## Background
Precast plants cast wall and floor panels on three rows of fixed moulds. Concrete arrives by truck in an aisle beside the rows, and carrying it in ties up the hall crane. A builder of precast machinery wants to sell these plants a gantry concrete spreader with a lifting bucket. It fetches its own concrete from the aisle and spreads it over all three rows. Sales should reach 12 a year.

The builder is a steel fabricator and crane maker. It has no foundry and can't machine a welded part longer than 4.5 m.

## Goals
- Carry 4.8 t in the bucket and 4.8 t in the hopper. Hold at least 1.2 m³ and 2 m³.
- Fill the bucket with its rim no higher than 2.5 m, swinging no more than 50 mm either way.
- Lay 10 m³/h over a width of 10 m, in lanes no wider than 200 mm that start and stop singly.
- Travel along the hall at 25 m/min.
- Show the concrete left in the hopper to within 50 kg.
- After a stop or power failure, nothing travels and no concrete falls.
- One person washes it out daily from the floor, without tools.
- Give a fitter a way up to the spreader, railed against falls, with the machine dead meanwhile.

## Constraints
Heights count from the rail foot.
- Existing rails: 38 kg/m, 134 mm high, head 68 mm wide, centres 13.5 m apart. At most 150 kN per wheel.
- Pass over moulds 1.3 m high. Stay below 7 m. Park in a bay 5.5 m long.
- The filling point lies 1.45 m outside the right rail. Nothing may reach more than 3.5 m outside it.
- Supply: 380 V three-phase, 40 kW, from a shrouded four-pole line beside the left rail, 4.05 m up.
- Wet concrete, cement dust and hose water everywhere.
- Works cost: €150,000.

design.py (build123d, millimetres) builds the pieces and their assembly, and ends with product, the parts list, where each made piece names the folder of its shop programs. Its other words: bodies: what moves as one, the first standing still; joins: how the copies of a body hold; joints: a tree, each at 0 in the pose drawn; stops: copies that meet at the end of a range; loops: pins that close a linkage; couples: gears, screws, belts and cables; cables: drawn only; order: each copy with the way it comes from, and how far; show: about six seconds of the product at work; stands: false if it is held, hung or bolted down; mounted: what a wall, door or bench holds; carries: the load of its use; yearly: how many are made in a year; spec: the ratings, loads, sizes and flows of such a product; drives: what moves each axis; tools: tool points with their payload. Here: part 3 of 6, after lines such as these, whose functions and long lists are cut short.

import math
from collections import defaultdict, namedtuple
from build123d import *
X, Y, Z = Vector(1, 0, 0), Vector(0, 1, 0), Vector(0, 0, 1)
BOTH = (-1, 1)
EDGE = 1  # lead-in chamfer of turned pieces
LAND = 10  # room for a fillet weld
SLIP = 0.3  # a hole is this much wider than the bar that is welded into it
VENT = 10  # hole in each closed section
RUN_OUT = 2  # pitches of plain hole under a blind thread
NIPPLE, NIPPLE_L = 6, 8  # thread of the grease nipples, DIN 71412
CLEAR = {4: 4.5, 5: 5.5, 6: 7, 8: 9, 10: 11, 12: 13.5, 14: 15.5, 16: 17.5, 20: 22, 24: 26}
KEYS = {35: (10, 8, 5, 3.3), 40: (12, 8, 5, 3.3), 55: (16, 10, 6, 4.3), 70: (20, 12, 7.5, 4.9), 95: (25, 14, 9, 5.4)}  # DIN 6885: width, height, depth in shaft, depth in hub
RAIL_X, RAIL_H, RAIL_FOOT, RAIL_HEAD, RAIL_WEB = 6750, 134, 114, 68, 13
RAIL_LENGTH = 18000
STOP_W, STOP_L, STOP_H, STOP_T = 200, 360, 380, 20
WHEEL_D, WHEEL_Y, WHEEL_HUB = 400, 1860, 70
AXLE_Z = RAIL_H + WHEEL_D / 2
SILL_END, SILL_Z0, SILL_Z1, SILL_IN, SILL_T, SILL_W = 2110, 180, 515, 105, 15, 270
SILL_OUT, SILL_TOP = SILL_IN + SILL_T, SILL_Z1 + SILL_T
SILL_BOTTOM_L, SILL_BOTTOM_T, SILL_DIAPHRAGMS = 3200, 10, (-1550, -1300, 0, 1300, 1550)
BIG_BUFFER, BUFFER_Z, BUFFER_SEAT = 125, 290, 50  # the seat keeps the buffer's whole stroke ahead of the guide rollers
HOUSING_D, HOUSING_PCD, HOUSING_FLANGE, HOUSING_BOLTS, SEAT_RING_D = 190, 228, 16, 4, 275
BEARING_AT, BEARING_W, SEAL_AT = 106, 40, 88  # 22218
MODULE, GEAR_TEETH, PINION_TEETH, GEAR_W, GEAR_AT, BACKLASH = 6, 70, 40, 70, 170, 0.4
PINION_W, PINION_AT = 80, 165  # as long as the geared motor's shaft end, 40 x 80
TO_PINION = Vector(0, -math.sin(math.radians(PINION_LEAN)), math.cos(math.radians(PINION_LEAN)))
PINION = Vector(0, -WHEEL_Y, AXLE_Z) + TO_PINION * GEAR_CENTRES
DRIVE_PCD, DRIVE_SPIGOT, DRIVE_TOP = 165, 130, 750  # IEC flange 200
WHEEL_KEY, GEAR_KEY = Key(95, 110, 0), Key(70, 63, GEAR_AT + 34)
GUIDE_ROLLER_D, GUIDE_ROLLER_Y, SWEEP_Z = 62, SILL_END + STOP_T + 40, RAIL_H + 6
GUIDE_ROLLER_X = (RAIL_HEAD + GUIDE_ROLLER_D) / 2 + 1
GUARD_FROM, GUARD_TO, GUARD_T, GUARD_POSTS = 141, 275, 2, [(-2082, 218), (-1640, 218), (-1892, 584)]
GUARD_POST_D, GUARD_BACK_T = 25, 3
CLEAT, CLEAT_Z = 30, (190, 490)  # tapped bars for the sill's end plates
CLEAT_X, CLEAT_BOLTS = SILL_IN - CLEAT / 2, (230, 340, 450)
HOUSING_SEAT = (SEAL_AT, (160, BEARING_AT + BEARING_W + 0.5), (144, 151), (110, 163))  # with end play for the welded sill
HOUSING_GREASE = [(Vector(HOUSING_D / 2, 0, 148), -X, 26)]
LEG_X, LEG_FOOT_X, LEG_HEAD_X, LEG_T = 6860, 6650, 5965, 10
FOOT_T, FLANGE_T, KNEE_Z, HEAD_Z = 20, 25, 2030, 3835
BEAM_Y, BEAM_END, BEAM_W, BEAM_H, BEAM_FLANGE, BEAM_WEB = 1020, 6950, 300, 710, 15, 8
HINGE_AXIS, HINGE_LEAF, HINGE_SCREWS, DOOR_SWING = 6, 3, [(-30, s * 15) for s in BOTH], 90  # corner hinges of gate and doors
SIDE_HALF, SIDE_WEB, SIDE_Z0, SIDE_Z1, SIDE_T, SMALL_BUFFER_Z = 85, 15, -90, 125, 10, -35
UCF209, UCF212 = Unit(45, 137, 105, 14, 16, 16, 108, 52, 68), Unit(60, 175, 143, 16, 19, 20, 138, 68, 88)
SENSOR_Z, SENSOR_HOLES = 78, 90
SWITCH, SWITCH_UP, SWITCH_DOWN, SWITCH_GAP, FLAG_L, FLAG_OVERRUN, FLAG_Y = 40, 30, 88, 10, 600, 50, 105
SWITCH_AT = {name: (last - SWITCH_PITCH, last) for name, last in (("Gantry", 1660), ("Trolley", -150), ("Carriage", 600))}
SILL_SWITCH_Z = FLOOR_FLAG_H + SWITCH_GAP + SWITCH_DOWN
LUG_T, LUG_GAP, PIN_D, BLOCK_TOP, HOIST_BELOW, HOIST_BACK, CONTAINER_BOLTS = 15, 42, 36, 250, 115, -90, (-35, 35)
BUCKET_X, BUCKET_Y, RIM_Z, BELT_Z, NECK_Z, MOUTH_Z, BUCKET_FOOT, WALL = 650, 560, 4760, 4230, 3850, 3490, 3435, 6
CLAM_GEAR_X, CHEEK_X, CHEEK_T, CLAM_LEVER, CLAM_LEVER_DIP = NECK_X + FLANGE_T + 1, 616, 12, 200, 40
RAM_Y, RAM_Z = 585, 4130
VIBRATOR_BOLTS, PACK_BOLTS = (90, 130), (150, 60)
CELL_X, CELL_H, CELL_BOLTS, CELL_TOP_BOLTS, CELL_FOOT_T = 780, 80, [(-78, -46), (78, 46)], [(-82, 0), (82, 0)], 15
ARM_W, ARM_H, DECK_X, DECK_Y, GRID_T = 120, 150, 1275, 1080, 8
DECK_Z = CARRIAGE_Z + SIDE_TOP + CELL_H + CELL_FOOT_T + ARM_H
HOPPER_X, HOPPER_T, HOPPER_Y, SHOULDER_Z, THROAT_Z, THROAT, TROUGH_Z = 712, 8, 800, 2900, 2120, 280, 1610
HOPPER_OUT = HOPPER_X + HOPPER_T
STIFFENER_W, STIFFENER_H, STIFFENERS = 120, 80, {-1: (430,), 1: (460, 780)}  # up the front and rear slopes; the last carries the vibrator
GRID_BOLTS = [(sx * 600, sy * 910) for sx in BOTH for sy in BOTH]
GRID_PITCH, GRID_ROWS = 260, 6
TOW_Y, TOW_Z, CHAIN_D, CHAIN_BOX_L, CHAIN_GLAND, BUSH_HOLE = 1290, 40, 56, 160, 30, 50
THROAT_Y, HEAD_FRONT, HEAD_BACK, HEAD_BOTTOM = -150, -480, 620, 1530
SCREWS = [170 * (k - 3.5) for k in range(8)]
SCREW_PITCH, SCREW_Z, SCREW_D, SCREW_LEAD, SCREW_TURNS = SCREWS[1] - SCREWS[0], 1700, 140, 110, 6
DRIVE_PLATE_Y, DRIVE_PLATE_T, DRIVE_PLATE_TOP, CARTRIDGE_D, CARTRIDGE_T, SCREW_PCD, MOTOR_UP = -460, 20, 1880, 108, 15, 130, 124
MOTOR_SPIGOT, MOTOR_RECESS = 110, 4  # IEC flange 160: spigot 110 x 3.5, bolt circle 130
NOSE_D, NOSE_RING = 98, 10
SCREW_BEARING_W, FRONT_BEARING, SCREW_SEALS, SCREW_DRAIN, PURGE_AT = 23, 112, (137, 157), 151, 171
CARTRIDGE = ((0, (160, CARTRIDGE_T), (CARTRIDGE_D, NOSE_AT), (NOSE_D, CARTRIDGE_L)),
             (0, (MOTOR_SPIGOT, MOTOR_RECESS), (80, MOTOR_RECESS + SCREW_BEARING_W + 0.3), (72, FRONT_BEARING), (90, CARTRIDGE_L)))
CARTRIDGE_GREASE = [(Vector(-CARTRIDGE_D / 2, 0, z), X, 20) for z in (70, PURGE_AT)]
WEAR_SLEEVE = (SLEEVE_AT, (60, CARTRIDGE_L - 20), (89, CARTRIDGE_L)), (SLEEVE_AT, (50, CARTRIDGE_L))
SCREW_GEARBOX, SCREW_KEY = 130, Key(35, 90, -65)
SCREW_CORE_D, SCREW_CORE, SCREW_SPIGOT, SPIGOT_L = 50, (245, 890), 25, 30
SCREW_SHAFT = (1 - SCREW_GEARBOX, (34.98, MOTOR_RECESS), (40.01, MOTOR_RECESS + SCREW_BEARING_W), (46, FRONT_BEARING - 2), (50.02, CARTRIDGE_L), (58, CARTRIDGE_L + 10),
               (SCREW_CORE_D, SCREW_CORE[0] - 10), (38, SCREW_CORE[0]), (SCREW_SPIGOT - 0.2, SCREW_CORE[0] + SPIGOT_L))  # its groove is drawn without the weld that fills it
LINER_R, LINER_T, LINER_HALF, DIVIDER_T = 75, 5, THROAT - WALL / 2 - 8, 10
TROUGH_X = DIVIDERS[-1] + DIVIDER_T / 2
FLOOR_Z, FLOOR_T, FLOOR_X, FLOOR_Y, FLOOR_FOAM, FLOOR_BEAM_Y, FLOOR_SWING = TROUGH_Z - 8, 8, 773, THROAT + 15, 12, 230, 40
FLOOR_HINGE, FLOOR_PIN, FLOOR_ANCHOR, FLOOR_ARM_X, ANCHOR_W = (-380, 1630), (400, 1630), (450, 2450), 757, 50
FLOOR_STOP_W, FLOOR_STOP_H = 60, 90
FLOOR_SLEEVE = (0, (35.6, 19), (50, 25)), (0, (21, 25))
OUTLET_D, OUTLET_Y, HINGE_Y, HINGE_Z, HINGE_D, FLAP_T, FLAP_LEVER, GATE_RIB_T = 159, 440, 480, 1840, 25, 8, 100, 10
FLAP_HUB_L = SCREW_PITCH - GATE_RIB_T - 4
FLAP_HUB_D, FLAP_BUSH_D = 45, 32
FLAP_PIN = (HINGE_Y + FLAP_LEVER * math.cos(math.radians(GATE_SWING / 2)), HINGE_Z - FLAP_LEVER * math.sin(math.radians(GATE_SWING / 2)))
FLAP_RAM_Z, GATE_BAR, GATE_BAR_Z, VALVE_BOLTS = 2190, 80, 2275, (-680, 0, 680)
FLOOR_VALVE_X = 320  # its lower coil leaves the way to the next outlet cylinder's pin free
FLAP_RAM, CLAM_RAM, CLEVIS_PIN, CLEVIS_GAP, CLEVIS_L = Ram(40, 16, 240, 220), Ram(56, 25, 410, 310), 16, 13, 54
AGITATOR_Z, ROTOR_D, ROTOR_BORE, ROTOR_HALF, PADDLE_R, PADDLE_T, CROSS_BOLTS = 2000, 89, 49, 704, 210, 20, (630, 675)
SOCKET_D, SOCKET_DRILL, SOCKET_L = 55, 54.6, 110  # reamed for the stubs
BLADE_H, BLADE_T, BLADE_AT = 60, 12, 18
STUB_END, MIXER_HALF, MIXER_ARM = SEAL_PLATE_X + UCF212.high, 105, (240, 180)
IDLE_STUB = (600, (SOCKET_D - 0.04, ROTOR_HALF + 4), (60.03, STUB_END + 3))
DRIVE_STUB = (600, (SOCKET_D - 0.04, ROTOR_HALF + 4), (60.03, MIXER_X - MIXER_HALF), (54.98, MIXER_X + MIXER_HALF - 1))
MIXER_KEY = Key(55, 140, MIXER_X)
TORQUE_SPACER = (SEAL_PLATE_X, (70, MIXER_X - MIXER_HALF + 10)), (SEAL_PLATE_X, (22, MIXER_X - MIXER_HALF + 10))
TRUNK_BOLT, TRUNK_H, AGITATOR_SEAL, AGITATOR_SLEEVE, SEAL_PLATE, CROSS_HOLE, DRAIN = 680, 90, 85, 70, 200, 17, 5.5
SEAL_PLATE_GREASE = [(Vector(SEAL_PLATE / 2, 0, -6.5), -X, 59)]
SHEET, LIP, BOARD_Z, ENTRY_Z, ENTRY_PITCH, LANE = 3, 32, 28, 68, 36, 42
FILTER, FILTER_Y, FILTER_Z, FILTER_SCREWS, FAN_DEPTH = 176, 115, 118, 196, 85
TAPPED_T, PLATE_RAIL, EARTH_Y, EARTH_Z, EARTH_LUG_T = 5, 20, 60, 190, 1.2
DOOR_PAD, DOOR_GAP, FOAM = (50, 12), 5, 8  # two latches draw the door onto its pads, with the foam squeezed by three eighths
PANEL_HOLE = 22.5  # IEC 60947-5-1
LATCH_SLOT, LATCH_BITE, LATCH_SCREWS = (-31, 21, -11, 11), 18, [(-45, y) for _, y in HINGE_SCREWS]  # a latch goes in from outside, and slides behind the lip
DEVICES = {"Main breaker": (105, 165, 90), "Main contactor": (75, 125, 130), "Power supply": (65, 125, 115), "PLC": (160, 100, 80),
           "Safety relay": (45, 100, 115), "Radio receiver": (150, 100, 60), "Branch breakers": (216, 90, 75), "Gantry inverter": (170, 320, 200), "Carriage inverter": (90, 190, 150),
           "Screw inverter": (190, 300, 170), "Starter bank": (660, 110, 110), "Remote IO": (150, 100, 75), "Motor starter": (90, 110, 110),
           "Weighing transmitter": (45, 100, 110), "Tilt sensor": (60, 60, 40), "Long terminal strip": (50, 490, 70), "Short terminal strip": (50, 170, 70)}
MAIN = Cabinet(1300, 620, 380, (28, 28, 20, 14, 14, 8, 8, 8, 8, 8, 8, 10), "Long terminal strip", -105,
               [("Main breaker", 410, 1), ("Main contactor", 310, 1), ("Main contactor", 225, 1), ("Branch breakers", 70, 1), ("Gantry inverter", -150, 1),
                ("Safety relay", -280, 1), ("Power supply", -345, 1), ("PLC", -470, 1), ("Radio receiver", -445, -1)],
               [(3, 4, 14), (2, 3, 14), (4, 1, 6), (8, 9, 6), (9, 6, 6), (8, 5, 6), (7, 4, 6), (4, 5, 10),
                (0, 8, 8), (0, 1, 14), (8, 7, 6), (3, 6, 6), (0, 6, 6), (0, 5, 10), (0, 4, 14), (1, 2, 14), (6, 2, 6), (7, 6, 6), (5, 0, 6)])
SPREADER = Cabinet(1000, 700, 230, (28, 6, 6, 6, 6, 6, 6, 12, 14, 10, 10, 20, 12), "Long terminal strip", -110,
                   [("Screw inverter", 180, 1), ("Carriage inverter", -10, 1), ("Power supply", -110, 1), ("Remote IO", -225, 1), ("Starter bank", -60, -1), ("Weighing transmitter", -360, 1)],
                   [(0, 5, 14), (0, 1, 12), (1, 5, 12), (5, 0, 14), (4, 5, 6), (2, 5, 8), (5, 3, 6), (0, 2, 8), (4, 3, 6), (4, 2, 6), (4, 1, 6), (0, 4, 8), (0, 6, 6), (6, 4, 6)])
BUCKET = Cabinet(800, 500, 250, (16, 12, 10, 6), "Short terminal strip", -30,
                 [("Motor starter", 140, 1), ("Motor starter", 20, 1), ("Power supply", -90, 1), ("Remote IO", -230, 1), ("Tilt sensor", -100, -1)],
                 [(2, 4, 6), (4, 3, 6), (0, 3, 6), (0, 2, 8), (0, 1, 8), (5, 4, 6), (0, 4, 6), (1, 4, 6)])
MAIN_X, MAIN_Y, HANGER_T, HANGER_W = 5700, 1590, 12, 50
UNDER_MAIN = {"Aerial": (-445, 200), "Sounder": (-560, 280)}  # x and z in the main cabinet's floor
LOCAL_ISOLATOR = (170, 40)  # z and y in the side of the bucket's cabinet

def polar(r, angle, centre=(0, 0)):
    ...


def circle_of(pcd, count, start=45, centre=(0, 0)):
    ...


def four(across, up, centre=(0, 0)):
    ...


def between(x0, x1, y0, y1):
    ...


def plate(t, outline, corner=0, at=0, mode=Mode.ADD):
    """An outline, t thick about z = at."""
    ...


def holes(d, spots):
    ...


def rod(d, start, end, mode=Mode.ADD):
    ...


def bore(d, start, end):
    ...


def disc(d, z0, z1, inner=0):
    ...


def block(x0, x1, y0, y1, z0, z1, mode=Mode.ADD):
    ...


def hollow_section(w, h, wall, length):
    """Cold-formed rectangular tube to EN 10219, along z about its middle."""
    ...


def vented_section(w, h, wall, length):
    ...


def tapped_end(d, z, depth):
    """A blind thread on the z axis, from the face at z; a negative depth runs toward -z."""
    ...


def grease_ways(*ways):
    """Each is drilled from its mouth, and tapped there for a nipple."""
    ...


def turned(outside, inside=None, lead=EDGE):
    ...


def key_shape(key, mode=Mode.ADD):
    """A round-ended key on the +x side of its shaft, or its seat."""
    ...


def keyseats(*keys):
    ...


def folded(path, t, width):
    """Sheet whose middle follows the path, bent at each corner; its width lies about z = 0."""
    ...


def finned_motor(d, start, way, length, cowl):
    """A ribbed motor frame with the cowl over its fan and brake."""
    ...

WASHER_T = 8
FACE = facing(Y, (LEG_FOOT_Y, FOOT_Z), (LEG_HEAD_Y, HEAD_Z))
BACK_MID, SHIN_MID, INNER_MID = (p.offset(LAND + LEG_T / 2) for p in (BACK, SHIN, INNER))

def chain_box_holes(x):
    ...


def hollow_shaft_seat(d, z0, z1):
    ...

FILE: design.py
def make_ram_lug(drop=BELT_Z - RAM_Z):
    with BuildPart() as lug:
        with BuildSketch(Plane.XY.offset(-CHEEK_T / 2)):
            Circle(22)
            Rectangle(44, drop, align=(Align.CENTER, Align.MIN))
        extrude(amount=CHEEK_T)
        holes(CLEVIS_PIN, [(0, 0)])
    return lug.part


def clevis():
    """A fork about a pin along x; the far cheek is tapped for the shoulder screw."""
    half = CLEVIS_GAP / 2
    block(-half - 18, half + 12, -16, 16, 0, CLEVIS_L)
    rod(32, (-half - 18, 0, 0), (half + 12, 0, 0))
    block(-half, half, -17, 17, -17, CLEVIS_L - 10, Mode.SUBTRACT)
    bore(CLEVIS_PIN, (0, 0, 0), (half + 12, 0, 0))
    bore(12, (0, 0, 0), (-half - 18, 0, 0))


def make_ram_barrel(ram=CLAM_RAM):
    with BuildPart() as barrel:
        clevis()
        disc(ram.outer, CLEVIS_L, ram.barrel)
        for z in (CLEVIS_L + 20, ram.barrel - 20):
            rod(20, (0, 0, z), (ram.outer / 2 + 10, 0, z))
        bore(ram.rod + 0.1, (0, 0, CLEVIS_L + 10), (0, 0, ram.barrel))
    return barrel.part


def make_ram_rod(ram=CLAM_RAM):
    with BuildPart() as piston:
        clevis()
        disc(ram.rod, CLEVIS_L, ram.reach)
    return piston.part


def make_shoulder_screw():
    """ISO 7379, 16 x 25, about the middle of its fork."""
    half = CLEVIS_GAP / 2
    with BuildPart() as screw:
        turned((-half - 18, (12, -half), (CLEVIS_PIN - 0.05, half + 12), (24, half + 23)))
        with BuildSketch(Plane.XY.offset(half + 23)):
            RegularPolygon(4, 6, major_radius=False)
        extrude(amount=-6, mode=Mode.SUBTRACT)
    return screw.part


# Spreader

FRONT_WALL, REAR_WALL = ([(THROAT_Y + s * THROAT, TROUGH_Z), (THROAT_Y + s * THROAT, THROAT_Z), (s * HOPPER_Y, SHOULDER_Z), (s * HOPPER_Y, DECK_Z)] for s in BOTH)
OUTLET_HOLE, CARTRIDGE_HOLE = OUTLET_D + SLIP, CARTRIDGE_D + 0.4


def make_hopper_end():
    top, front, back, hinge = HOPPER_Y + 20, THROAT_Y + HEAD_FRONT, THROAT_Y + HEAD_BACK, THROAT_Y + FLOOR_HINGE[0]
    with BuildPart() as end:
        plate(HOPPER_T, [(-top, DECK_Z), (-top, 2700), (front, 2300), (front, HEAD_BOTTOM), (hinge, HEAD_BOTTOM), (hinge + 60, TROUGH_Z), (back, TROUGH_Z), (back, 2360), (top, 2770), (top, DECK_Z)])
        holes(AGITATOR_SLEEVE + 1.5, [(THROAT_Y, AGITATOR_Z)])
        holes(HINGE_D + 0.3, [(THROAT_Y + HINGE_Y, HINGE_Z)])
    return end.part


def make_hopper_front(path=FRONT_WALL, d=NOSE_D + 2):
    with BuildPart() as wall:
        folded(path, WALL, 2 * HOPPER_X)
        for x in SCREWS:
            bore(d, (path[0][0] - WALL, SCREW_Z, x), (path[0][0] + WALL, SCREW_Z, x))
    return wall.part


def make_hopper_rear():
    return make_hopper_front(REAR_WALL, OUTLET_HOLE)


def make_hopper_stiffener():
    with BuildPart() as stiffener:
        vented_section(STIFFENER_H, STIFFENER_W, 6, 2 * HOPPER_X)
    return stiffener.part


def make_hopper_lug():
    with BuildPart() as lug:
        plate(12, [(-60, 0), (-35, -80), (35, -80), (60, 0)])
    return lug.part


def make_trough_floor():
    with BuildPart() as floor:
        plate(FLOOR_T, four(2 * FLOOR_X, 2 * FLOOR_Y))
        holes(VENT, [(x, 0) for x in SCREWS])
    return floor.part


def make_floor_beam():
    with BuildPart() as beam:
        hollow_section(GATE_BAR, GATE_BAR, 8, 2 * (FLOOR_X - LAND))
    return beam.part


def make_trough_liner():
    with BuildPart() as liner:
        disc(2 * (LINER_R + LINER_T), -LINER_HALF, LINER_HALF, 2 * LINER_R)
        split(bisect_by=Plane.XZ)
    return liner.part


def make_trough_comb():
    with BuildPart() as comb:
        plate(WALL, between(-TROUGH_X, TROUGH_X, FLOOR_Z, SCREW_Z))
        holes(2 * (LINER_R + LINER_T), [(x, SCREW_Z) for x in SCREWS])
    return comb.part


def make_trough_cheek():
    with BuildPart() as cheek:
        plate(FLANGE_T, between(WALL / 2 - THROAT, THROAT - WALL / 2, TROUGH_Z + 5, SCREW_Z))
    return cheek.part


def make_floor_gasket():
    with BuildPart() as gasket:
        plate(FLOOR_FOAM, four(2 * HOPPER_OUT + 24, 2 * FLOOR_Y), 4, FLOOR_FOAM / 2)
        plate(FLOOR_FOAM, four(2 * TROUGH_X + 20, 2 * LINER_HALF + 2), 4, FLOOR_FOAM / 2, Mode.SUBTRACT)
        for s in BOTH:
            plate(FLOOR_FOAM, four(STOP_T + 2, FLOOR_STOP_W + LAND, (s * (HOPPER_OUT + STOP_T / 2), FLOOR_BEAM_Y)), 4, FLOOR_FOAM / 2, Mode.SUBTRACT)
    return gasket.part


def make_wash_floor_stop():
    """Takes a cylinder's pull over the rear floor beam, with the gasket squeezed by a third and the liners clear of the screws"""
    with BuildPart() as stop:
        plate(STOP_T, between(-FLOOR_STOP_W / 2, FLOOR_STOP_W / 2, 0, FLOOR_STOP_H))
    return stop.part


def make_floor_arm():
    front, back, top = FLOOR_HINGE[0] - 40, FLOOR_PIN[0] + 25, FLOOR_Z + 110
    with BuildPart() as arm:
        plate(CHEEK_T, [(front, FLOOR_Z - 12), (-FLOOR_Y - 35, FLOOR_Z - 12), (-FLOOR_Y - 15, FLOOR_Z), (back, FLOOR_Z), (back, FLOOR_PIN[1] + 22), (back - 95, FLOOR_PIN[1] + 22),
                        (250, top), (-250, top), (front, FLOOR_HINGE[1] + 35)])
        holes(PIN_D, [FLOOR_HINGE])
        holes(CLEVIS_PIN, [FLOOR_PIN])
    return arm.part


def make_floor_pad():
    with BuildPart() as pad:
        plate(FLANGE_T, four(90, 100, (0, 15)), 12)
        holes(20, [(0, 0)])
    return pad.part


def make_floor_sleeve():
    with BuildPart() as sleeve:
        turned(*FLOOR_SLEEVE)
    return sleeve.part


def make_anchor_bar():
    """Spreads a floor cylinder's pull over the hopper's end"""
    with BuildPart() as bar:
        plate(300, four(ANCHOR_W, GATE_BAR))
    return bar.part


def make_trough_divider():
    with BuildPart() as divider:
        plate(DIVIDER_T, between(WALL - LINER_HALF, LINER_HALF - WALL, FLOOR_Z, SCREW_Z))
    return divider.part


def make_drive_plate():
    with BuildPart() as drive:
        plate(DRIVE_PLATE_T, between(-HOPPER_X, HOPPER_X, TROUGH_Z, DRIVE_PLATE_TOP))
        holes(CARTRIDGE_HOLE, [(x, SCREW_Z) for x in SCREWS])
        holes(10, [spot for x in SCREWS for spot in circle_of(SCREW_PCD, 4, centre=(x, SCREW_Z))])
        for s in BOTH:
            bore(6, (s * TRUNK_BOLT, DRIVE_PLATE_TOP, 0), (s * TRUNK_BOLT, DRIVE_PLATE_TOP - 12, 0))
            bore(5, (s * TRUNK_BOLT, DRIVE_PLATE_TOP, 0), (s * TRUNK_BOLT, DRIVE_PLATE_TOP - 12 - RUN_OUT, 0))
    return drive.part


def make_drive_rib():
    with BuildPart() as rib:
        plate(GATE_RIB_T, between(DRIVE_PLATE_Y + DRIVE_PLATE_T, -THROAT - WALL / 2, TROUGH_Z + 30, DRIVE_PLATE_TOP - 20))
    return rib.part


def make_motor_trunking():
    with BuildPart() as trunking:
        block(20 - TRUNK_BOLT, TRUNK_BOLT - 20, -45, 15, 0, TRUNK_H)
        plate(4, four(2 * TRUNK_BOLT + 24, 20), at=2)
        holes(CLEAR[6], [(s * TRUNK_BOLT, 0) for s in BOTH])
    return trunking.part


def make_outlet_tube():
    with BuildPart() as tube:
        disc(OUTLET_D, THROAT - WALL / 2, OUTLET_Y, OUTLET_D - 9)
    return tube.part


def make_gate_rib():
    wall = THROAT + WALL / 2
    with BuildPart() as rib:
        plate(GATE_RIB_T, [(wall, HINGE_Z - 45), (HINGE_Y + 35, HINGE_Z - 35), (HINGE_Y + 35, HINGE_Z + 35), (wall, HINGE_Z + 130)])
        holes(HINGE_D + 0.3, [(HINGE_Y, HINGE_Z)])
    return rib.part


def make_gate_bar():
    with BuildPart() as bar:
        vented_section(GATE_BAR, GATE_BAR, 8, 2 * HOPPER_X)
        for x in VALVE_BOLTS:
            bore(8, (0, 0, x), (GATE_BAR, 0, x))
    return bar.part


def make_flap_ram_lug():
    return make_ram_lug(GATE_BAR_Z - GATE_BAR / 2 - FLAP_RAM_Z)


def make_valve_bank():
    with BuildPart() as bank:
        plate(4, four(2 * VALVE_BOLTS[-1] + 30, 44), at=2)
        for s in BOTH:
            plate(50, between(s * 20, s * 660, -22, 22), at=29)
        for x in (*SCREWS, FLOOR_VALVE_X):
            block(x - 23, x + 23, -22, 22, 54, 100)
            rod(36, (x, 22, 77), (x, 80, 77))
        rod(36, (FLOOR_VALVE_X, -22, 77), (FLOOR_VALVE_X, -80, 77))  # the wash floor's valve has a coil for each way
        holes(CLEAR[8], [(x, 0) for x in VALVE_BOLTS])
    return bank.part


def make_hopper_arm():
    with BuildPart() as arm:
        hollow_section(ARM_W, ARM_H, 8, 2 * DECK_Y - 2 * LAND)
    return arm.part


def make_hopper_beam():
    with BuildPart() as beam:
        vented_section(80, ARM_H, 6, 2 * HOPPER_X)
    return beam.part


def make_deck_rib():
    with BuildPart() as rib:
        plate(8, [(0, 0), (0, -130), (20, -130), (180, -20), (180, 0)])
    return rib.part


def make_arm_foot():
    with BuildPart() as foot:
        plate(CELL_FOOT_T, four(200, 90), 8)
        holes(CLEAR[10], CELL_TOP_BOLTS)
    return foot.part


def make_deck():
    with BuildPart() as deck:
        plate(8, four(2 * DECK_X, 2 * DECK_Y), 20)
        plate(8, four(2 * HOPPER_X, 2 * HOPPER_Y - WALL), 20, mode=Mode.SUBTRACT)
        holes(32, [(sx * CELL_X + x, sy * BEAM_Y) for sx in BOTH for sy in BOTH for x, _ in CELL_TOP_BOLTS])  # way in for a driver
        holes(8, GRID_BOLTS)
    return deck.part


def make_hopper_grid():
    with BuildPart() as grid:
        with BuildSketch(Plane.XY.offset(-GRID_T / 2)):
            RectangleRounded(2 * HOPPER_X + 60, 2 * HOPPER_Y + 280, 20)
            with GridLocations(200, GRID_PITCH, 7, GRID_ROWS):
                Rectangle(180, GRID_PITCH - 20, mode=Mode.SUBTRACT)
        extrude(amount=GRID_T)
        holes(CLEAR[8], GRID_BOLTS)
    return grid.part


def make_grid_rib():
    with BuildPart() as rib:
        plate(GRID_T, between(LAND - HOPPER_X, HOPPER_X - LAND, -50, 0))
    return rib.part


def make_load_cell():
    with BuildPart() as cell:
        plate(15, four(190, 124), 8, 7.5)
        disc(90, 15, CELL_H - 15)
        plate(15, four(190, 56), 8, CELL_H - 7.5)
        holes(CLEAR[10], CELL_BOLTS)
        for x, y in CELL_TOP_BOLTS:
            bore(10, (x, y, CELL_H), (x, y, CELL_H - 15))
    return cell.part


def make_tow_arm():
    """Takes the moving end of the energy chain"""
    with BuildPart() as arm:
        plate(10, between(-CHAIN_BOX_L / 2, CHAIN_BOX_L / 2, BEAM_Y + SIDE_HALF, TOW_Y + 60))
        chain_box_holes(0)
    return arm.part


def make_screw_cartridge():
    with BuildPart() as cartridge:
        turned(*CARTRIDGE)
        holes(CLEAR[10], circle_of(SCREW_PCD, 4))
        bore(VENT, (0, 0, SCREW_DRAIN), (-CARTRIDGE_D, 0, SCREW_DRAIN))  # drain for paste that passes the seal
        grease_ways(*CARTRIDGE_GREASE)
    return cartridge.part


def make_screw_shaft():
    with BuildPart() as shaft:
        turned(SCREW_SHAFT)
        keyseats(SCREW_KEY)
        tapped_end(12, SCREW_SHAFT[0], 26)
    return shaft.part


def make_wear_sleeve():
    with BuildPart() as sleeve:
        turned(*WEAR_SLEEVE)
    return sleeve.part


def make_screw_core():
    with BuildPart() as core:
        disc(SCREW_CORE_D, *SCREW_CORE)
        floor = (0, 0, SCREW_CORE[0] + SPIGOT_L + 2)
        bore(SCREW_SPIGOT, (0, 0, SCREW_CORE[0]), floor)
        with Locations(floor):
            Cone(SCREW_SPIGOT / 2, 0, 0.3 * SCREW_SPIGOT, align=(Align.CENTER, Align.CENTER, Align.MIN), mode=Mode.SUBTRACT)
    return core.part


def make_screw_flight():
    with BuildPart() as flight:
        with BuildLine():
            path = Helix(SCREW_LEAD, SCREW_LEAD * SCREW_TURNS, SCREW_D / 2)
        with BuildSketch(Plane.XZ):
            Polygon((25.2, -4), (SCREW_D / 2, -2.5), (SCREW_D / 2, 2.5), (25.2, 4), align=None)
        sweep(path=path, is_frenet=True)
    return flight.part


def make_screw_gearmotor():
    """Flange face at z = 0, x up; the motor points to -z."""
    back = 6 - SCREW_GEARBOX
    with BuildPart() as case:
        disc(160, -10, 0)
        disc(MOTOR_SPIGOT - 0.05, 0, 3.5)
        disc(96, -45, -10)
        plate(-45 - back, [(-66, -30), (-66, 30), (0, 56), (70, 80), (175, 80), (175, -80), (70, -80), (0, -56)], 18, (back - 45) / 2)
        finned_motor(156, (MOTOR_UP, 0, back), -Z, 330, 110)
        bore(90, (MOTOR_UP, 0, back - 330), (MOTOR_UP, 0, back - 326))
        block(MOTOR_UP + 50, MOTOR_UP + 90, -40, 40, back - 150, back - 60)
        hollow_shaft_seat(35, -SCREW_GEARBOX, MOTOR_RECESS)
        for x, y in circle_of(SCREW_PCD, 4):
            bore(CLEAR[10], (x, y, 0), (x, y, -10))
            bore(26, (x, y, -10), (x, y, back))
    return case.part


def make_flap():
    with BuildPart() as flap:
        plate(FLAP_T, four(OUTLET_D - 2, OUTLET_D + 10), 20)
    return flap.part


def make_flap_lever():
    back = OUTLET_Y + FLAP_T
    with BuildPart() as lever:
        with BuildSketch(Plane.XY.offset(-CHEEK_T / 2)):
            Polygon((back, SCREW_Z - 50), (back + 15, SCREW_Z - 50), polar(18, -40, FLAP_PIN), polar(18, 60, FLAP_PIN), polar(30, 60, (HINGE_Y, HINGE_Z)), (back, HINGE_Z), align=None)
            with Locations((HINGE_Y, HINGE_Z)):
                Circle(36)
            with Locations(FLAP_PIN):
                Circle(21)
        extrude(amount=CHEEK_T, dir=Z)
        holes(FLAP_HUB_D + SLIP, [(HINGE_Y, HINGE_Z)])
        holes(CLEVIS_PIN, [FLAP_PIN])
    return lever.part


def make_flap_hub():
    with BuildPart() as hub:
        disc(FLAP_HUB_D, -FLAP_HUB_L / 2, FLAP_HUB_L / 2, FLAP_BUSH_D)
    return hub.part


def make_hinge_rod():
    with BuildPart() as hinge:
        disc(HINGE_D, -HOPPER_OUT, HOPPER_OUT)
        chamfer(hinge.edges().filter_by(GeomType.CIRCLE), EDGE)
        for s in BOTH:
            tapped_end(12, s * HOPPER_OUT, -s * 26)
    return hinge.part


def make_seal_plate():
    """x up."""
    with BuildPart() as seal:
        plate(FLANGE_T, four(SEAL_PLATE, SEAL_PLATE), 20)
        holes(AGITATOR_SEAL, [(0, 0)])
        holes(UCF212.screw, four(UCF212.bolts, UCF212.bolts))
        bore(DRAIN, (0, 0, 7), (-SEAL_PLATE, 0, 7))  # drain between seal and bearing
        grease_ways(*SEAL_PLATE_GREASE)  # purges the gap round the sleeve, ahead of the seal
    return seal.part


def make_torque_pad():
    with BuildPart() as pad:
        plate(FLANGE_T, four(240, 240), 20)
        holes(20, [(0, 0)])
    return pad.part


def make_torque_spacer():
    with BuildPart() as spacer:
        turned(*TORQUE_SPACER)
    return spacer.part


def make_pack_pad():
    with BuildPart() as pad:
        plate(12, four(PACK_BOLTS[0] + 80, PACK_BOLTS[1] + 80), 12)
        holes(10, four(*PACK_BOLTS))
    return pad.part


def cross_holes(side=1):
    for z in CROSS_BOLTS:
        bore(CROSS_HOLE, (-ROTOR_D, 0, side * z), (ROTOR_D, 0, side * z))


def make_agitator_tube():
    with BuildPart() as tube:
        disc(ROTOR_D, -ROTOR_HALF, ROTOR_HALF, ROTOR_BORE)
        for s in BOTH:
            bore(SOCKET_D, Z * (s * ROTOR_HALF), Z * (s * (ROTOR_HALF - SOCKET_L)))
            with Locations(Plane(Z * (s * (ROTOR_HALF - SOCKET_L)), z_dir=Z * -s)):
                Cone(SOCKET_DRILL / 2, 0, 0.3 * SOCKET_DRILL, align=(Align.CENTER, Align.CENTER, Align.MIN), mode=Mode.SUBTRACT)  # the drill's point
            cross_holes(s)
    return tube.part


def make_paddle_arm():
    with BuildPart() as arm:
        plate(PADDLE_T, [(0, -50), (PADDLE_R - 5, -8), (PADDLE_R - 5, BLADE_AT), (PADDLE_R - BLADE_H - LAND, BLADE_AT), (0, 50)])
        disc(130, -PADDLE_T / 2, PADDLE_T / 2)
        holes(ROTOR_D + SLIP, [(0, 0)])
    return arm.part


def make_paddle_blade():
    with BuildPart() as blade:
        plate(BLADE_T, between(PADDLE_R - BLADE_H, PADDLE_R, -70, 70), 8)
    return blade.part


def make_idle_stub():
    with BuildPart() as stub:
        turned(IDLE_STUB)
        cross_holes()
    return stub.part


def make_drive_stub():
    with BuildPart() as stub:
        turned(DRIVE_STUB)
        keyseats(MIXER_KEY)
        cross_holes()
        tapped_end(16, DRIVE_STUB[-1][1], -32)
    return stub.part


def make_agitator_gearmotor():
    """x up; the torque arm lies on the -z face."""
    with BuildPart() as case:
        plate(2 * MIXER_HALF - 20, between(-125, 205, -120, 120), 55)
        disc(170, 4 - MIXER_HALF, MIXER_HALF - 4)
        plate(20, [(150, -70), (MIXER_ARM[0] + 35, MIXER_ARM[1] - 35), (MIXER_ARM[0] + 35, MIXER_ARM[1] + 35), (MIXER_ARM[0] - 35, MIXER_ARM[1] + 35), (40, 100)], at=20 - MIXER_HALF)
        rod(150, (205, 0, 20), (310, 0, 20))
        finned_motor(220, (310, 0, 20), X, 380, 130)
        block(360, 480, -160, -90, -35, 75)
        hollow_shaft_seat(MIXER_KEY.d, -MIXER_HALF, MIXER_HALF)
        holes(CLEAR[20], [MIXER_ARM])
    return case.part


# Cabinets

def cabinet_bolts(box):
    return four(box.w - 50, box.h - 110)


def door_pads(box):
    return [(x, s * (box.h / 2 - 20)) for x in (60 - box.w / 2, 0) for s in BOTH]


def latches(box):
    """The plane of each, with x toward its lip."""
    return [Plane((60 - box.w / 2, s * (box.h / 2 - LIP - 22), 0), Y * s, Z) for s in BOTH]


def hinge_heights(box):
    return [s * (box.h / 2 - 90) for s in BOTH]


def air_outlet(box):
    """High in the door, across the cabinet from the fan."""
    return box.w / 2 - 180, box.h / 2 - 148


def door_earth(box):
    return box.devices[0][1] + 20, -EARTH_Y - 70


def entries(box):
    """(z, y, diameter) of each cable's way through the side wall."""
    return [(ENTRY_Z, ENTRY_PITCH * ((len(box.entries) - 1) / 2 - k), d) for k, d in enumerate(box.entries)]


def entry_screws(box):
    return [(ENTRY_Z, s * (ENTRY_PITCH * len(box.entries) / 2 + 15)) for s in BOTH]


def device_screws(name, x=0, y=0):
    return [(x, y + s * (DEVICES[name][1] / 2 + 8)) for s in BOTH]


def shell_path(box):
    half = [(SHEET / 2, box.h / 2 - SHEET / 2), (box.d - SHEET / 2, box.h / 2 - SHEET / 2), (box.d - SHEET / 2, box.h / 2 - LIP)]
    return [(z, -y) for z, y in half[::-1]] + half


def make_main_shell(box=MAIN):
    """Back, roof and floor of a cabinet, with the lips for its door."""
    with BuildPart() as shell:
        folded(shell_path(box), SHEET, box.w)
        for x, y in cabinet_bolts(box):
            bore(CLEAR[10], (0, y, x), (SHEET, y, x))
        if box is MAIN:
            for x, z in UNDER_MAIN.values():
                bore(PANEL_HOLE, (z, -box.h / 2, -x), (z, SHEET - box.h / 2, -x))
    return shell.part


def filter_opening(t, middle, screw_hole):
    plate(t, four(FILTER + 1, FILTER + 1, middle), 3, mode=Mode.SUBTRACT)
    holes(screw_hole, four(FILTER_SCREWS, FILTER_SCREWS, middle))


def make_main_side(box=MAIN):
    with BuildPart() as side:
        plate(TAPPED_T, between(0, box.d, -box.h / 2, box.h / 2), 6)
        if box is BUCKET:
            holes(PANEL_HOLE, [LOCAL_ISOLATOR])
        else:
            filter_opening(TAPPED_T, (FILTER_Z, -FILTER_Y), 5)
    return side.part


def make_main_entry_side(box=MAIN):
    with BuildPart() as side:
        plate(TAPPED_T, between(0, box.d, -box.h / 2, box.h / 2), 6)
        for z, y, d in entries(box):
            holes(d + 4, [(z, y)])
        holes(5, entry_screws(box))
        holes(CLEAR[6], [(EARTH_Z, EARTH_Y)])
        holes(6, [(box.d + DOOR_GAP + SHEET + z, y + dy) for y in hinge_heights(box) for z, dy in HINGE_SCREWS])
    return side.part


def make_main_mounting_plate(box=MAIN):
    with BuildPart() as board:
        plate(TAPPED_T, four(box.w - 120, box.h - 2 * LIP - 6), 6)
        holes(5, [spot for device in box.devices for spot in device_screws(*device)])
    return board.part


def make_plate_rail():
    with BuildPart() as rail:
        hollow_section(PLATE_RAIL, PLATE_RAIL, 2, 400)
    return rail.part


def make_door_pad():
    with BuildPart() as pad:
        plate(DOOR_GAP, four(*DOOR_PAD), 3)
    return pad.part


def make_hinge_pad():
    """Inside the door, for the screws of a hinge or latch"""
    with BuildPart() as pad:
        plate(WALL, four(20, 56), 3)
        holes(6, [(0, y) for _, y in HINGE_SCREWS])
    return pad.part

def make_latch_barrel():
    with BuildPart() as barrel:
        plate(4, between(-55, 28, -24, 24), 6, 2)
        disc(20, -10.9, 0)
        holes(12.1, [(0, 0)])
        holes(CLEAR[6], LATCH_SCREWS)
    return barrel.part


def make_latch_cam():
    """Its tongue, on +x, lies behind the cabinet's lip"""
    lip = -DOOR_GAP - 2 * SHEET
    with BuildPart() as cam:
        disc(12, lip, 4.1)
        disc(20, 4.1, 7)
        block(-18, 18, -3, 3, 7, 20)
        plate(4, between(-10, 22 + LATCH_BITE, -9, 9), 4, lip - 2)
    return cam.part


def make_door_gasket(box=MAIN):
    with BuildPart() as gasket:
        plate(FOAM, four(box.w + 8, box.h - 16), 4, -FOAM / 2)
        plate(FOAM, four(box.w - 16, box.h - 2 * LIP + 2), 4, -FOAM / 2, Mode.SUBTRACT)
        for spot in door_pads(box):
            plate(FOAM, four(DOOR_PAD[0] + 8, DOOR_PAD[1] + 1, spot), 3, -FOAM / 2, Mode.SUBTRACT)
    return gasket.part


def make_earth_lug():
    with BuildPart() as lug:
        block(0, 12, -3, 3, 0, EARTH_LUG_T)
        block(10, 20, -3, 3, 0, 6)
        disc(12, 0, EARTH_LUG_T, 6.4)
    return lug.part


def make_isolator_handle():
    """Its shaft pulls out of the main breaker with the door"""
    with BuildPart() as handle:
        plate(12, four(66, 66), 8, 6)
        plate(24, four(16, 64), 6, 24)
        disc(22, -20, 0)
        disc(8, BOARD_Z + DEVICES["Main breaker"][2] - 2 - MAIN.d - DOOR_GAP - SHEET, -20)
    return handle.part


BUTTONS = [(-60 + 60 * k, y) for k in range(3) for y in (150, 100)] + [(10 + 55 * k, -20) for k in range(5)]
ON_DOOR = {MAIN: {"Isolator handle": [MAIN.devices[1][1:]], "Push button": [(250, -60)]},  # this button resets the safety relay
           SPREADER: {},
           BUCKET: {"Push button": BUTTONS, "Panel stop button": [(290, -20)]}}


def make_main_door(box=MAIN):
    with BuildPart() as door:
        plate(SHEET, four(box.w + 2 * TAPPED_T, box.h - 8), 6)
        holes(CLEAR[6], [door_earth(box)] + [(box.w / 2 + TAPPED_T + x, y + dy) for y in hinge_heights(box) for x, dy in HINGE_SCREWS])
        for spots in ON_DOOR[box].values():
            holes(PANEL_HOLE, spots)
        for latch in latches(box):
            plate(SHEET, [latch.from_local_coords(corner) for corner in between(*LATCH_SLOT)], 3, mode=Mode.SUBTRACT)
            holes(CLEAR[6], [latch.from_local_coords(spot) for spot in LATCH_SCREWS])
        if box is not BUCKET:
            filter_opening(SHEET, air_outlet(box), CLEAR[5])
    return door.part


def make_entry_frame(box=MAIN):
    with BuildPart() as frame:
        plate(4, four(56, ENTRY_PITCH * len(box.entries) + 50, (ENTRY_Z, 0)), 6, 2)
        for z, y, d in entries(box):
            rod(d + 7, (z, -y, 4), (z, -y, 20))
            rod(d + 3.5, (z, -y, -SHEET - 2), (z, -y, 0))
            holes(d + 0.5, [(z, -y)])
        holes(CLEAR[5], entry_screws(box))
    return frame.part


def make_device(name):
    w, h, d = DEVICES[name]
    with BuildPart() as device:
        plate(d, four(w, h), 3, d / 2)
        plate(4, four(min(w, 60) - 10, h + 30), 3, 2)
        plate(2, four(w * 0.6, h * 0.4), at=d - 1, mode=Mode.SUBTRACT)
        holes(CLEAR[5], device_screws(name))
    return device.part


def make_filter_fan(depth=FAN_DEPTH):
    with BuildPart() as fan:
        plate(4, four(FILTER_SCREWS + 16, FILTER_SCREWS + 16), 6, 2)
        plate(depth + 14, four(FILTER, FILTER), 6, 7 - depth / 2)
        with GridLocations(0, 14, 1, 11):
            Box(FILTER - 30, 9, 2 * FAN_DEPTH, mode=Mode.SUBTRACT)
        holes(CLEAR[5], four(FILTER_SCREWS, FILTER_SCREWS))
    return fan.part


def make_outlet_filter():
    return make_filter_fan(16)


def make_push_button():
    with BuildPart() as button:
        disc(30, 0, 14)
        disc(22, -45, 0)
    return button.part


def make_panel_stop_button():
    with BuildPart() as button:
        add(make_push_button())
        disc(40, 14, 28)
    return button.part


def make_local_isolator():
    with BuildPart() as switch:
        plate(8, four(48, 48), 6, 4)
        plate(18, four(12, 42), 4, 17)
        disc(22, -45, 0)
    return switch.part


def make_aerial(d=50, high=45):
    """A dome on a 22 mm stud; the sounder is a larger one."""
    with BuildPart() as dome:
        disc(d, 0, high)
        fillet(dome.edges().sort_by(Axis.Z)[-1], d / 4)
        disc(22, -15, 0)
    return dome.part


def make_spreader_shell():
    return make_main_shell(SPREADER)


def make_spreader_side():
    return make_main_side(SPREADER)


def make_spreader_entry_side():
    return make_main_entry_side(SPREADER)


def make_spreader_mounting_plate():
    return make_main_mounting_plate(SPREADER)


def make_spreader_door():
    return make_main_door(SPREADER)


def make_local_shell():
    return make_main_shell(BUCKET)


def make_local_side():
    return make_main_side(BUCKET)


def make_local_entry_side():
    return make_main_entry_side(BUCKET)


def make_local_mounting_plate():
    return make_main_mounting_plate(BUCKET)


def make_local_door():
    return make_main_door(BUCKET)


RESISTOR_AT, RESISTOR_BOLTS = (MAIN.w / 2 - 70, -MAIN.h / 2 - 150), [(-60, 55), (60, 55)]


def make_main_hanger():
    x, y = RESISTOR_AT
    with BuildPart() as hanger:
        plate(HANGER_T, four(MAIN.w + 40, MAIN.h + 20))
        plate(HANGER_T, four(MAIN.w - 2 * HANGER_W, MAIN.h - HANGER_W), 20, mode=Mode.SUBTRACT)
        plate(HANGER_T, between(x - 90, x + 90, y + 30, -MAIN.h / 2))
        holes(10, cabinet_bolts(MAIN) + [(x + dx, y + dy) for dx, dy in RESISTOR_BOLTS])
    return hanger.part


def make_spreader_hanger():
    with BuildPart() as hanger:
        plate(HANGER_T, four(HANGER_W, SPREADER.h - 50), 6)
        holes(10, sorted({(0, y) for _, y in cabinet_bolts(SPREADER)}))
    return hanger.part


def make_braking_resistor():
    with BuildPart() as resistor:
        plate(10, between(-85, 85, 0, 75), at=5)
        block(-160, 160, -40, 35, 0, 140)
        holes(CLEAR[10], RESISTOR_BOLTS)
    return resistor.part


# Standard parts

HEXAGON = {5: (8, 3.5, 4.7), 6: (10, 4, 5.2), 8: (13, 5.3, 6.8), 10: (16, 6.4, 8.4), 12: (18, 7.5, 10.8), 14: (21, 8.8, 12.8), 16: (24, 10, 14.8), 20: (30, 12.5, 18), 24: (36, 15, 21.5)}  # across flats, head, nut
WASHERS = {8: (8.4, 16, 1.6), 10: (10.5, 20, 2), 20: (21, 37, 3)}


def make_bolt(d, length):
    with BuildPart() as bolt:
        with BuildSketch():
            RegularPolygon(HEXAGON[d][0] / 2, 6, major_radius=False)
        extrude(amount=HEXAGON[d][1])
        disc(d, -length, 0)
    return bolt.part


def make_fitted_bolt():
    """DIN 609, M16 x 110."""
    with BuildPart() as bolt:
        add(make_bolt(16, 110))
        disc(CROSS_HOLE - 0.01, -83, 0)
    return bolt.part


def make_nut(d, collar=0):
    with BuildPart() as nut:
        with BuildSketch():
            RegularPolygon(HEXAGON[d][0] / 2, 6, major_radius=False)
            Circle(d / 2, mode=Mode.SUBTRACT)
        extrude(amount=HEXAGON[d][2])
        if collar:
            disc(HEXAGON[d][0] - 2, HEXAGON[d][2], HEXAGON[d][2] + collar, d)
    return nut.part


def make_cap_screw(d, length):
    with BuildPart() as screw:
        disc(1.5 * d + 1, 0, d)
        disc(d, -length, 0)
        with BuildSketch(Plane.XY.offset(d)):
            RegularPolygon((d - 1) / 2, 6, major_radius=False)
        extrude(amount=-d / 2, mode=Mode.SUBTRACT)
    return screw.part


def make_ring(inner, outer, width):
    """A lip seal, bush, washer, spring pin or ring nut."""
    with BuildPart() as ring:
        disc(outer, 0, width, inner)
    return ring.part


def make_grease_nipple():
    with BuildPart() as nipple:
        with BuildSketch():
            RegularPolygon(3.5, 6, major_radius=False)
        extrude(amount=3)
        disc(NIPPLE, -5.5, 10)
    return nipple.part


def make_outer_ring(inner, outer, width):
    with BuildPart() as ring:
        disc(outer, 0, width, outer - (outer - inner) / 4 + 0.1)
        bore(outer - (outer - inner) / 6 + 0.1, (0, 0, width / 4 - 0.05), (0, 0, width * 3 / 4 + 0.05))
    return ring.part


def make_inner_ring(inner, outer, width):
    """The inner ring of a spherical roller bearing, with its rollers."""
    with BuildPart() as ring:
        disc(inner + (outer - inner) / 3, 0, width)
        disc(outer - (outer - inner) / 4, 2, width - 2)
        disc(outer - (outer - inner) / 6, width / 4, width * 3 / 4)
        holes(inner, [(0, 0)])
    return ring.part


def make_key(key):
    with BuildPart() as feather:
        key_shape(key._replace(at=0))
    return feather.part


# Where each copy stands, what it is joined to, and in which order it goes in

PLACES, BODIES = defaultdict(list), defaultdict(list)
JOINS, JOINTS, COUPLES, LOOPS, STOPS, DRIVES = [], [], [], [], [], []
O = Vector(0, 0, 0)


class Stage:
    """A sub-assembly with its own steps and axes; the axes may be mirrored."""

    def __init__(self, body, origin=O, axes=(X, Y, Z), steps=None):
        self.body, self.origin, self.axes, self.steps = body, Vector(origin), axes, [] if steps is None else steps

    def way(self, v):
        return sum((axis * part for axis, part in zip(self.axes, Vector(v))), O)

    def at(self, *p):
        return self.origin + self.way(Vector(*p))

    def within(self, origin=O, x=X, y=Y, z=Z):
        return Stage(self.body, self.at(origin), (self.way(x), self.way(y), self.way(z)), self.steps)

    def aside(self, origin=O, x=X, y=Y, z=Z, body=None):
        return Stage(body or self.body, self.at(origin), (self.way(x), self.way(y), self.way(z)))

    def lay(self, p=O, x=X, y=Y):
        """The place of a plate or section."""
        return Location(Plane(self.at(p), self.way(x), self.way(x).cross(self.way(y))))

    def lay_on(self, plane):
        return self.lay(plane.origin, plane.x_dir, plane.y_dir)

    def aim(self, p, z, x=None):
        """The place of a round piece."""
        x = (Y if abs(Vector(z).X) > 0.9 else X) if x is None else x
        return Location(Plane(self.at(p), self.way(x), self.way(z)))

    def copy(self, piece, place, body=None):
        PLACES[piece].append(place)
        name = f"{piece}-{len(PLACES[piece])}"
        BODIES[body or self.body].append(name)
        return name

    def step(self, names, come):
        """come: the move, or the moves, that lead from the place outward."""
        if isinstance(come, list):
            self.steps.append({"put": names, "path": [self.way(move) for move in come]})
        else:
            self.steps.append({"put": names, "from": self.way(come).normalized(), "travel": Vector(come).length})
        return list(names)

    def put(self, piece, *places, come=Z * 400, body=None, **joins):
        names = self.step([self.copy(piece, place, body) for place in places], come)
        for kind, others in joins.items():
            join(kind, names, others)
        return names

    def unit(self, come, *parts):
        return self.step([self.copy(*part) for part in parts], come)

    def add(self, name, stage, come):
        self.steps.append({"group": name, "steps": stage.steps})
        self.step(["@" + name], come)

    def bolts(self, d, length, spots, out, body=None, away=()):
        come = [out * (length + 30), *away] if away else out * (length + 5)
        return self.put(f"{'Bolt' if d > 6 else 'Cap screw'} M{d}x{length}", *[self.aim(p, out) for p in spots], come=come, body=body)

    def washered(self, d, length, spots, out):
        self.put(f"Washer M{d}", *[self.aim(p, out) for p in spots], come=out * 600)
        self.bolts(d, length, [Vector(p) + out * WASHERS[d][-1] for p in spots], out)

    def key(self, key, p, z, x, body):
        return self.put(f"Key {KEYS[key.d][0]}x{key.length}", self.aim(Vector(p) + z * key.at, z, x), come=x * 30, body=body)

    def end_washer(self, piece, p, out, body=None, screw=16, away=()):
        self.put(piece, self.aim(Vector(p) + out * (WASHER_T / 2), out), come=[out * 20, *away] if away else out * 20, body=body)
        self.bolts(screw, 30, [Vector(p) + out * WASHER_T], out, body, away)

    def nipples(self, ways, p, z, x):
        """Into the grease ways of a round piece that stands at p."""
        piece = self.within(p, x, z.cross(x), z)
        for mouth, way, _ in ways:
            piece.put("Grease nipple", piece.aim(mouth, -way), come=way * -20)

    def sensor(self, piece, p, out, across, away=()):
        self.put(piece, self.aim(p, out, across), come=[out * 20, *away] if away else out * 100)
        self.bolts(6, 12, [Vector(p) + out * 4 + across * (s * SENSOR_HOLES / 2) for s in BOTH], out)


def join(kind, these, those):
    JOINS.extend([a, b, kind] for a in these for b in those)


def hinge(name, on, at, axis, **more):
    JOINTS.append({"name": name, "type": "hinge", "on": on, "moves": name, "at": at, "axis": axis, **more})
    return name


def slide(name, on, at, axis, span, **more):
    JOINTS.append({"name": name, "type": "slide", "on": on, "moves": name, "at": at, "axis": axis, "range": span, **more})
    return name


def drive(joint, by, rated, peak, speed, brake):
    DRIVES.append({"joint": joint, "by": by, "rated": rated, "peak": peak, "speed": speed, "brake": brake})


SIDES, ENDS = {-1: "left", 1: "right"}, {-1: "front", 1: "rear"}
GANTRY_TRAVEL = [s * (RAIL_LENGTH / 2 - SILL_END - STOP_T - BUFFER_SEAT - BIG_BUFFER) for s in BOTH]


def flags(name, travel):
    return [end + at + s * (FLAG_OVERRUN - FLAG_L / 2) for end, at, s in zip(travel, SWITCH_AT[name], BOTH)]


def runway(site):
    site.put("Floor rail", *[site.lay((s * RAIL_X, 0, 0), X, Z) for s in BOTH])
    site.put("Floor flag", *[site.lay((RAIL_X, y, 0), X, Z) for y in flags("Gantry", GANTRY_TRAVEL)])
    for sx in BOTH:
        for sy in BOTH:
            s = site.aside((sx * RAIL_X, sy * RAIL_LENGTH / 2, 0), y=Y * sy)
            base = s.put("Stop base", s.lay((0, 0, STOP_T / 2)))
            face = s.put("Stop face", s.lay((0, STOP_T / 2, 0), X, Z), weld=base)
            s.put("Stop gusset", s.lay(O, Y, Z), weld=base + face)
            site.add(f"{SIDES[sx]} {ENDS[sy]} floor stop", s, Z * 500)


def gantry_wheel(s, side, sy):
    """A wheel on its live axle; the front ones are driven. The axle points inward."""
    centre, inward = Vector(0, sy * WHEEL_Y, AXLE_Z), -X
    body = hinge(f"{side} {ENDS[sy]} wheel", "gantry", s.at(centre), X)
    bench = s.aside(body=body)
    axle = bench.put("Gantry drive axle" if sy < 0 else "Gantry idle axle", s.aim(centre, inward, TO_PINION))
    bench.key(WHEEL_KEY, centre, inward, TO_PINION, body)
    wheel = bench.put("Gantry wheel", s.aim(centre, inward, TO_PINION), come=inward * 400, press=axle)
    bench.put("Gantry spacer", s.aim(centre, inward), come=inward * 250)
    s.add(body + " set", bench, Z * -450)
    for out in (X, inward):
        h = s.aside()
        housing = h.put("Open housing", h.aim(centre, out, Z))
        h.nipples(HOUSING_GREASE, centre, out, Z)
        seat = h.aim(centre + out * BEARING_AT, out)
        _, inner = h.unit(out * -120, ("Wheel bearing outer ring", seat), ("Wheel bearing inner ring", seat, body))
        join("press", [inner], axle)
        h.put("Wheel seal", h.aim(centre + out * SEAL_AT, out), come=out * -50, press=housing)
        s.add(housing[0].lower(), h, out * 250)
        s.bolts(12, 30, [centre + out * (SILL_OUT + HOUSING_FLANGE) + Vector(0, y, z) for y, z in circle_of(HOUSING_PCD, HOUSING_BOLTS)], out)
        s.put("Axle seal" if sy < 0 and out == inward else "Housing cap", s.aim(centre + out * HOUSING_SEAT[-2][1], out), come=out * 150, press=housing)
    COUPLES.append({"follows": body, "drive": "gantry", "between": [wheel[0], f"Floor rail-{1 + (side == 'right')}"], "friction": True})
    return body


def guide_rollers(s, name, end):
    """Two rollers either side of the rail head keep the gantry square."""
    s.put("Roller bracket", s.lay(Z * (SWEEP_Z + FLANGE_T / 2)), come=Y * 100, weld=end)
    for k, side in zip(BOTH, ("inner", "outer")):
        spot = Vector(k * GUIDE_ROLLER_X, GUIDE_ROLLER_Y, SWEEP_Z)
        body = hinge(f"{name} {side} guide roller", "gantry", s.at(spot - Z * 28), Z)
        s.unit(Z * -80, ("Guide roller stud", s.aim(spot, Z)), ("Guide roller", s.aim(spot, Z), body))
        s.put("Nut M24x1.5", s.aim(spot + Z * FLANGE_T, Z), come=Z * 50)


def end_carriage(site, sx):
    side, s = SIDES[sx], site.aside((sx * RAIL_X, 0, 0), X * sx, body="gantry")
    top = s.put("Sill top", s.lay((0, 0, SILL_Z1 + SILL_T / 2)))
    inner = s.put("Sill inner web", s.lay((-SILL_IN - SILL_T / 2, 0, 0), Y, Z), come=X * -300, weld=top)
    s.put("Sill diaphragm", *[s.lay((0, y, 0), X, Z) for y in SILL_DIAPHRAGMS], come=X * 400, weld=top + inner)
    webs = inner + s.put("Sill outer web", s.lay((SILL_IN + SILL_T / 2, 0, 0), Y, Z), come=X * 300, weld=top)
    for k, web in zip(BOTH, webs):
        s.put("Seat ring", *[s.aim((k * (SILL_IN + SILL_T / 2), sy * WHEEL_Y, AXLE_Z), X * k, Z) for sy in BOTH], come=X * (k * 200), weld=[web])
    s.put("Sill bottom", s.lay((0, 0, SILL_Z0 - SILL_BOTTOM_T / 2)), come=Z * -100, weld=webs)
    for sy in BOTH:
        for k, web in zip(BOTH, webs):
            s.put("Sill cleat", s.aim((k * CLEAT_X, sy * (SILL_END - CLEAT / 2), 0), Z), come=Y * (sy * 200), weld=[web])
    s.put("Guard post", *[s.aim((0, y, z), -X) for y, z in GUARD_POSTS], come=X * -200, weld=inner)
    driven = gantry_wheel(s, side, -1)
    gantry_wheel(s, side, 1)
    s.put("Guard back", s.lay(X * (GUARD_BACK_T / 2 - GUARD_FROM), Y, Z), come=X * -200)
    for sy in BOTH:
        e = s.aside(y=Y * sy)
        end = e.put("Sill end", e.lay(Y * (SILL_END + STOP_T / 2), X, Z))
        if sy > 0:
            e.put("Wheel hood", e.lay(O, Y, Z), weld=end)
        e.put("Buffer seat", e.aim((0, SILL_END + STOP_T, BUFFER_Z), Y), come=Y * 150, weld=end)
        if sx < 0:
            guide_rollers(e, ENDS[sy], end)
        buffer = e.put("Gantry buffer", e.aim((0, SILL_END + STOP_T + BUFFER_SEAT, BUFFER_Z), Y), come=Y * 150)[0]
        STOPS.append({"joint": "gantry", "at": GANTRY_TRAVEL[sy > 0], "between": [buffer, buffer.replace("Gantry buffer", "Stop face")]})
        s.add(f"{side} {ENDS[sy]} end plate", e, Y * (sy * 500))
        s.bolts(14, 40, [(k * CLEAT_X, sy * (SILL_END + STOP_T), z) for k in BOTH for z in CLEAT_BOLTS], Y * sy)
    centre = Vector(0, -WHEEL_Y, AXLE_Z)
    s.key(GEAR_KEY, centre, -X, TO_PINION, driven)
    gear = s.put("Travel gear", s.aim(centre - X * GEAR_AT, -X, TO_PINION), come=X * -200, body=driven)
    s.end_washer("Large end washer", centre - X * (GEAR_AT + GEAR_W), -X, driven)
    turning, flange = hinge(side + " pinion", "gantry", s.at(PINION), X), PINION - X * SILL_IN
    tooth = TO_PINION.rotate(Axis.X, 180 / PINION_TEETH)
    motor = s.unit([X * 150, Z * 400], ("Gantry gearmotor", s.aim(flange, -X, Z)), ("Gantry output shaft", s.aim(flange, -X, tooth), turning))
    s.bolts(10, 30, [PINION + Vector(-SILL_OUT, y, z) for y, z in circle_of(DRIVE_PCD, 4)], -X)
    pinion = s.put("Travel pinion", s.aim(PINION - X * PINION_AT, -X, tooth), come=X * -200, body=turning)
    s.end_washer("End washer", PINION - X * (PINION_AT + PINION_W), -X, turning)
    s.put("Encoder", s.aim(PINION + Z * DRIVE_TOP, Z))
    s.bolts(5, 10, [PINION + Vector(0, k * 42, DRIVE_TOP + 4) for k in BOTH], Z)
    guard = s.aside()
    cover = guard.put("Guard cover", s.lay((-GUARD_TO - GUARD_T / 2, 0, 0), Y, Z))
    for piece in ("Guard band", "Guard pan"):
        guard.put(piece, s.lay((-(GUARD_FROM + GUARD_TO) / 2, 0, 0), Y, Z), come=X * 200, weld=cover)
    s.add(side + " guard", guard, X * -250)
    s.bolts(10, 20, [(-GUARD_TO - GUARD_T, y, z) for y, z in GUARD_POSTS], -X)
    if sx > 0:
        for y in SWITCH_AT["Gantry"]:
            s.sensor("Limit switch", (SILL_OUT, y, SILL_SWITCH_Z), X, -Y)
    COUPLES.append({"follows": turning, "drive": driven, "ratio": -GEAR_TEETH / PINION_TEETH, "between": pinion + gear})
    site.add(side + " end carriage", s, Z * 600)
    return motor


def on_shin(x, up, off):
    return SHIN_MID.from_local_coords((-x, up, -LEG_T / 2 - off))


def on_face(x, up, off):
    return FACE.from_local_coords((-x, up, off))
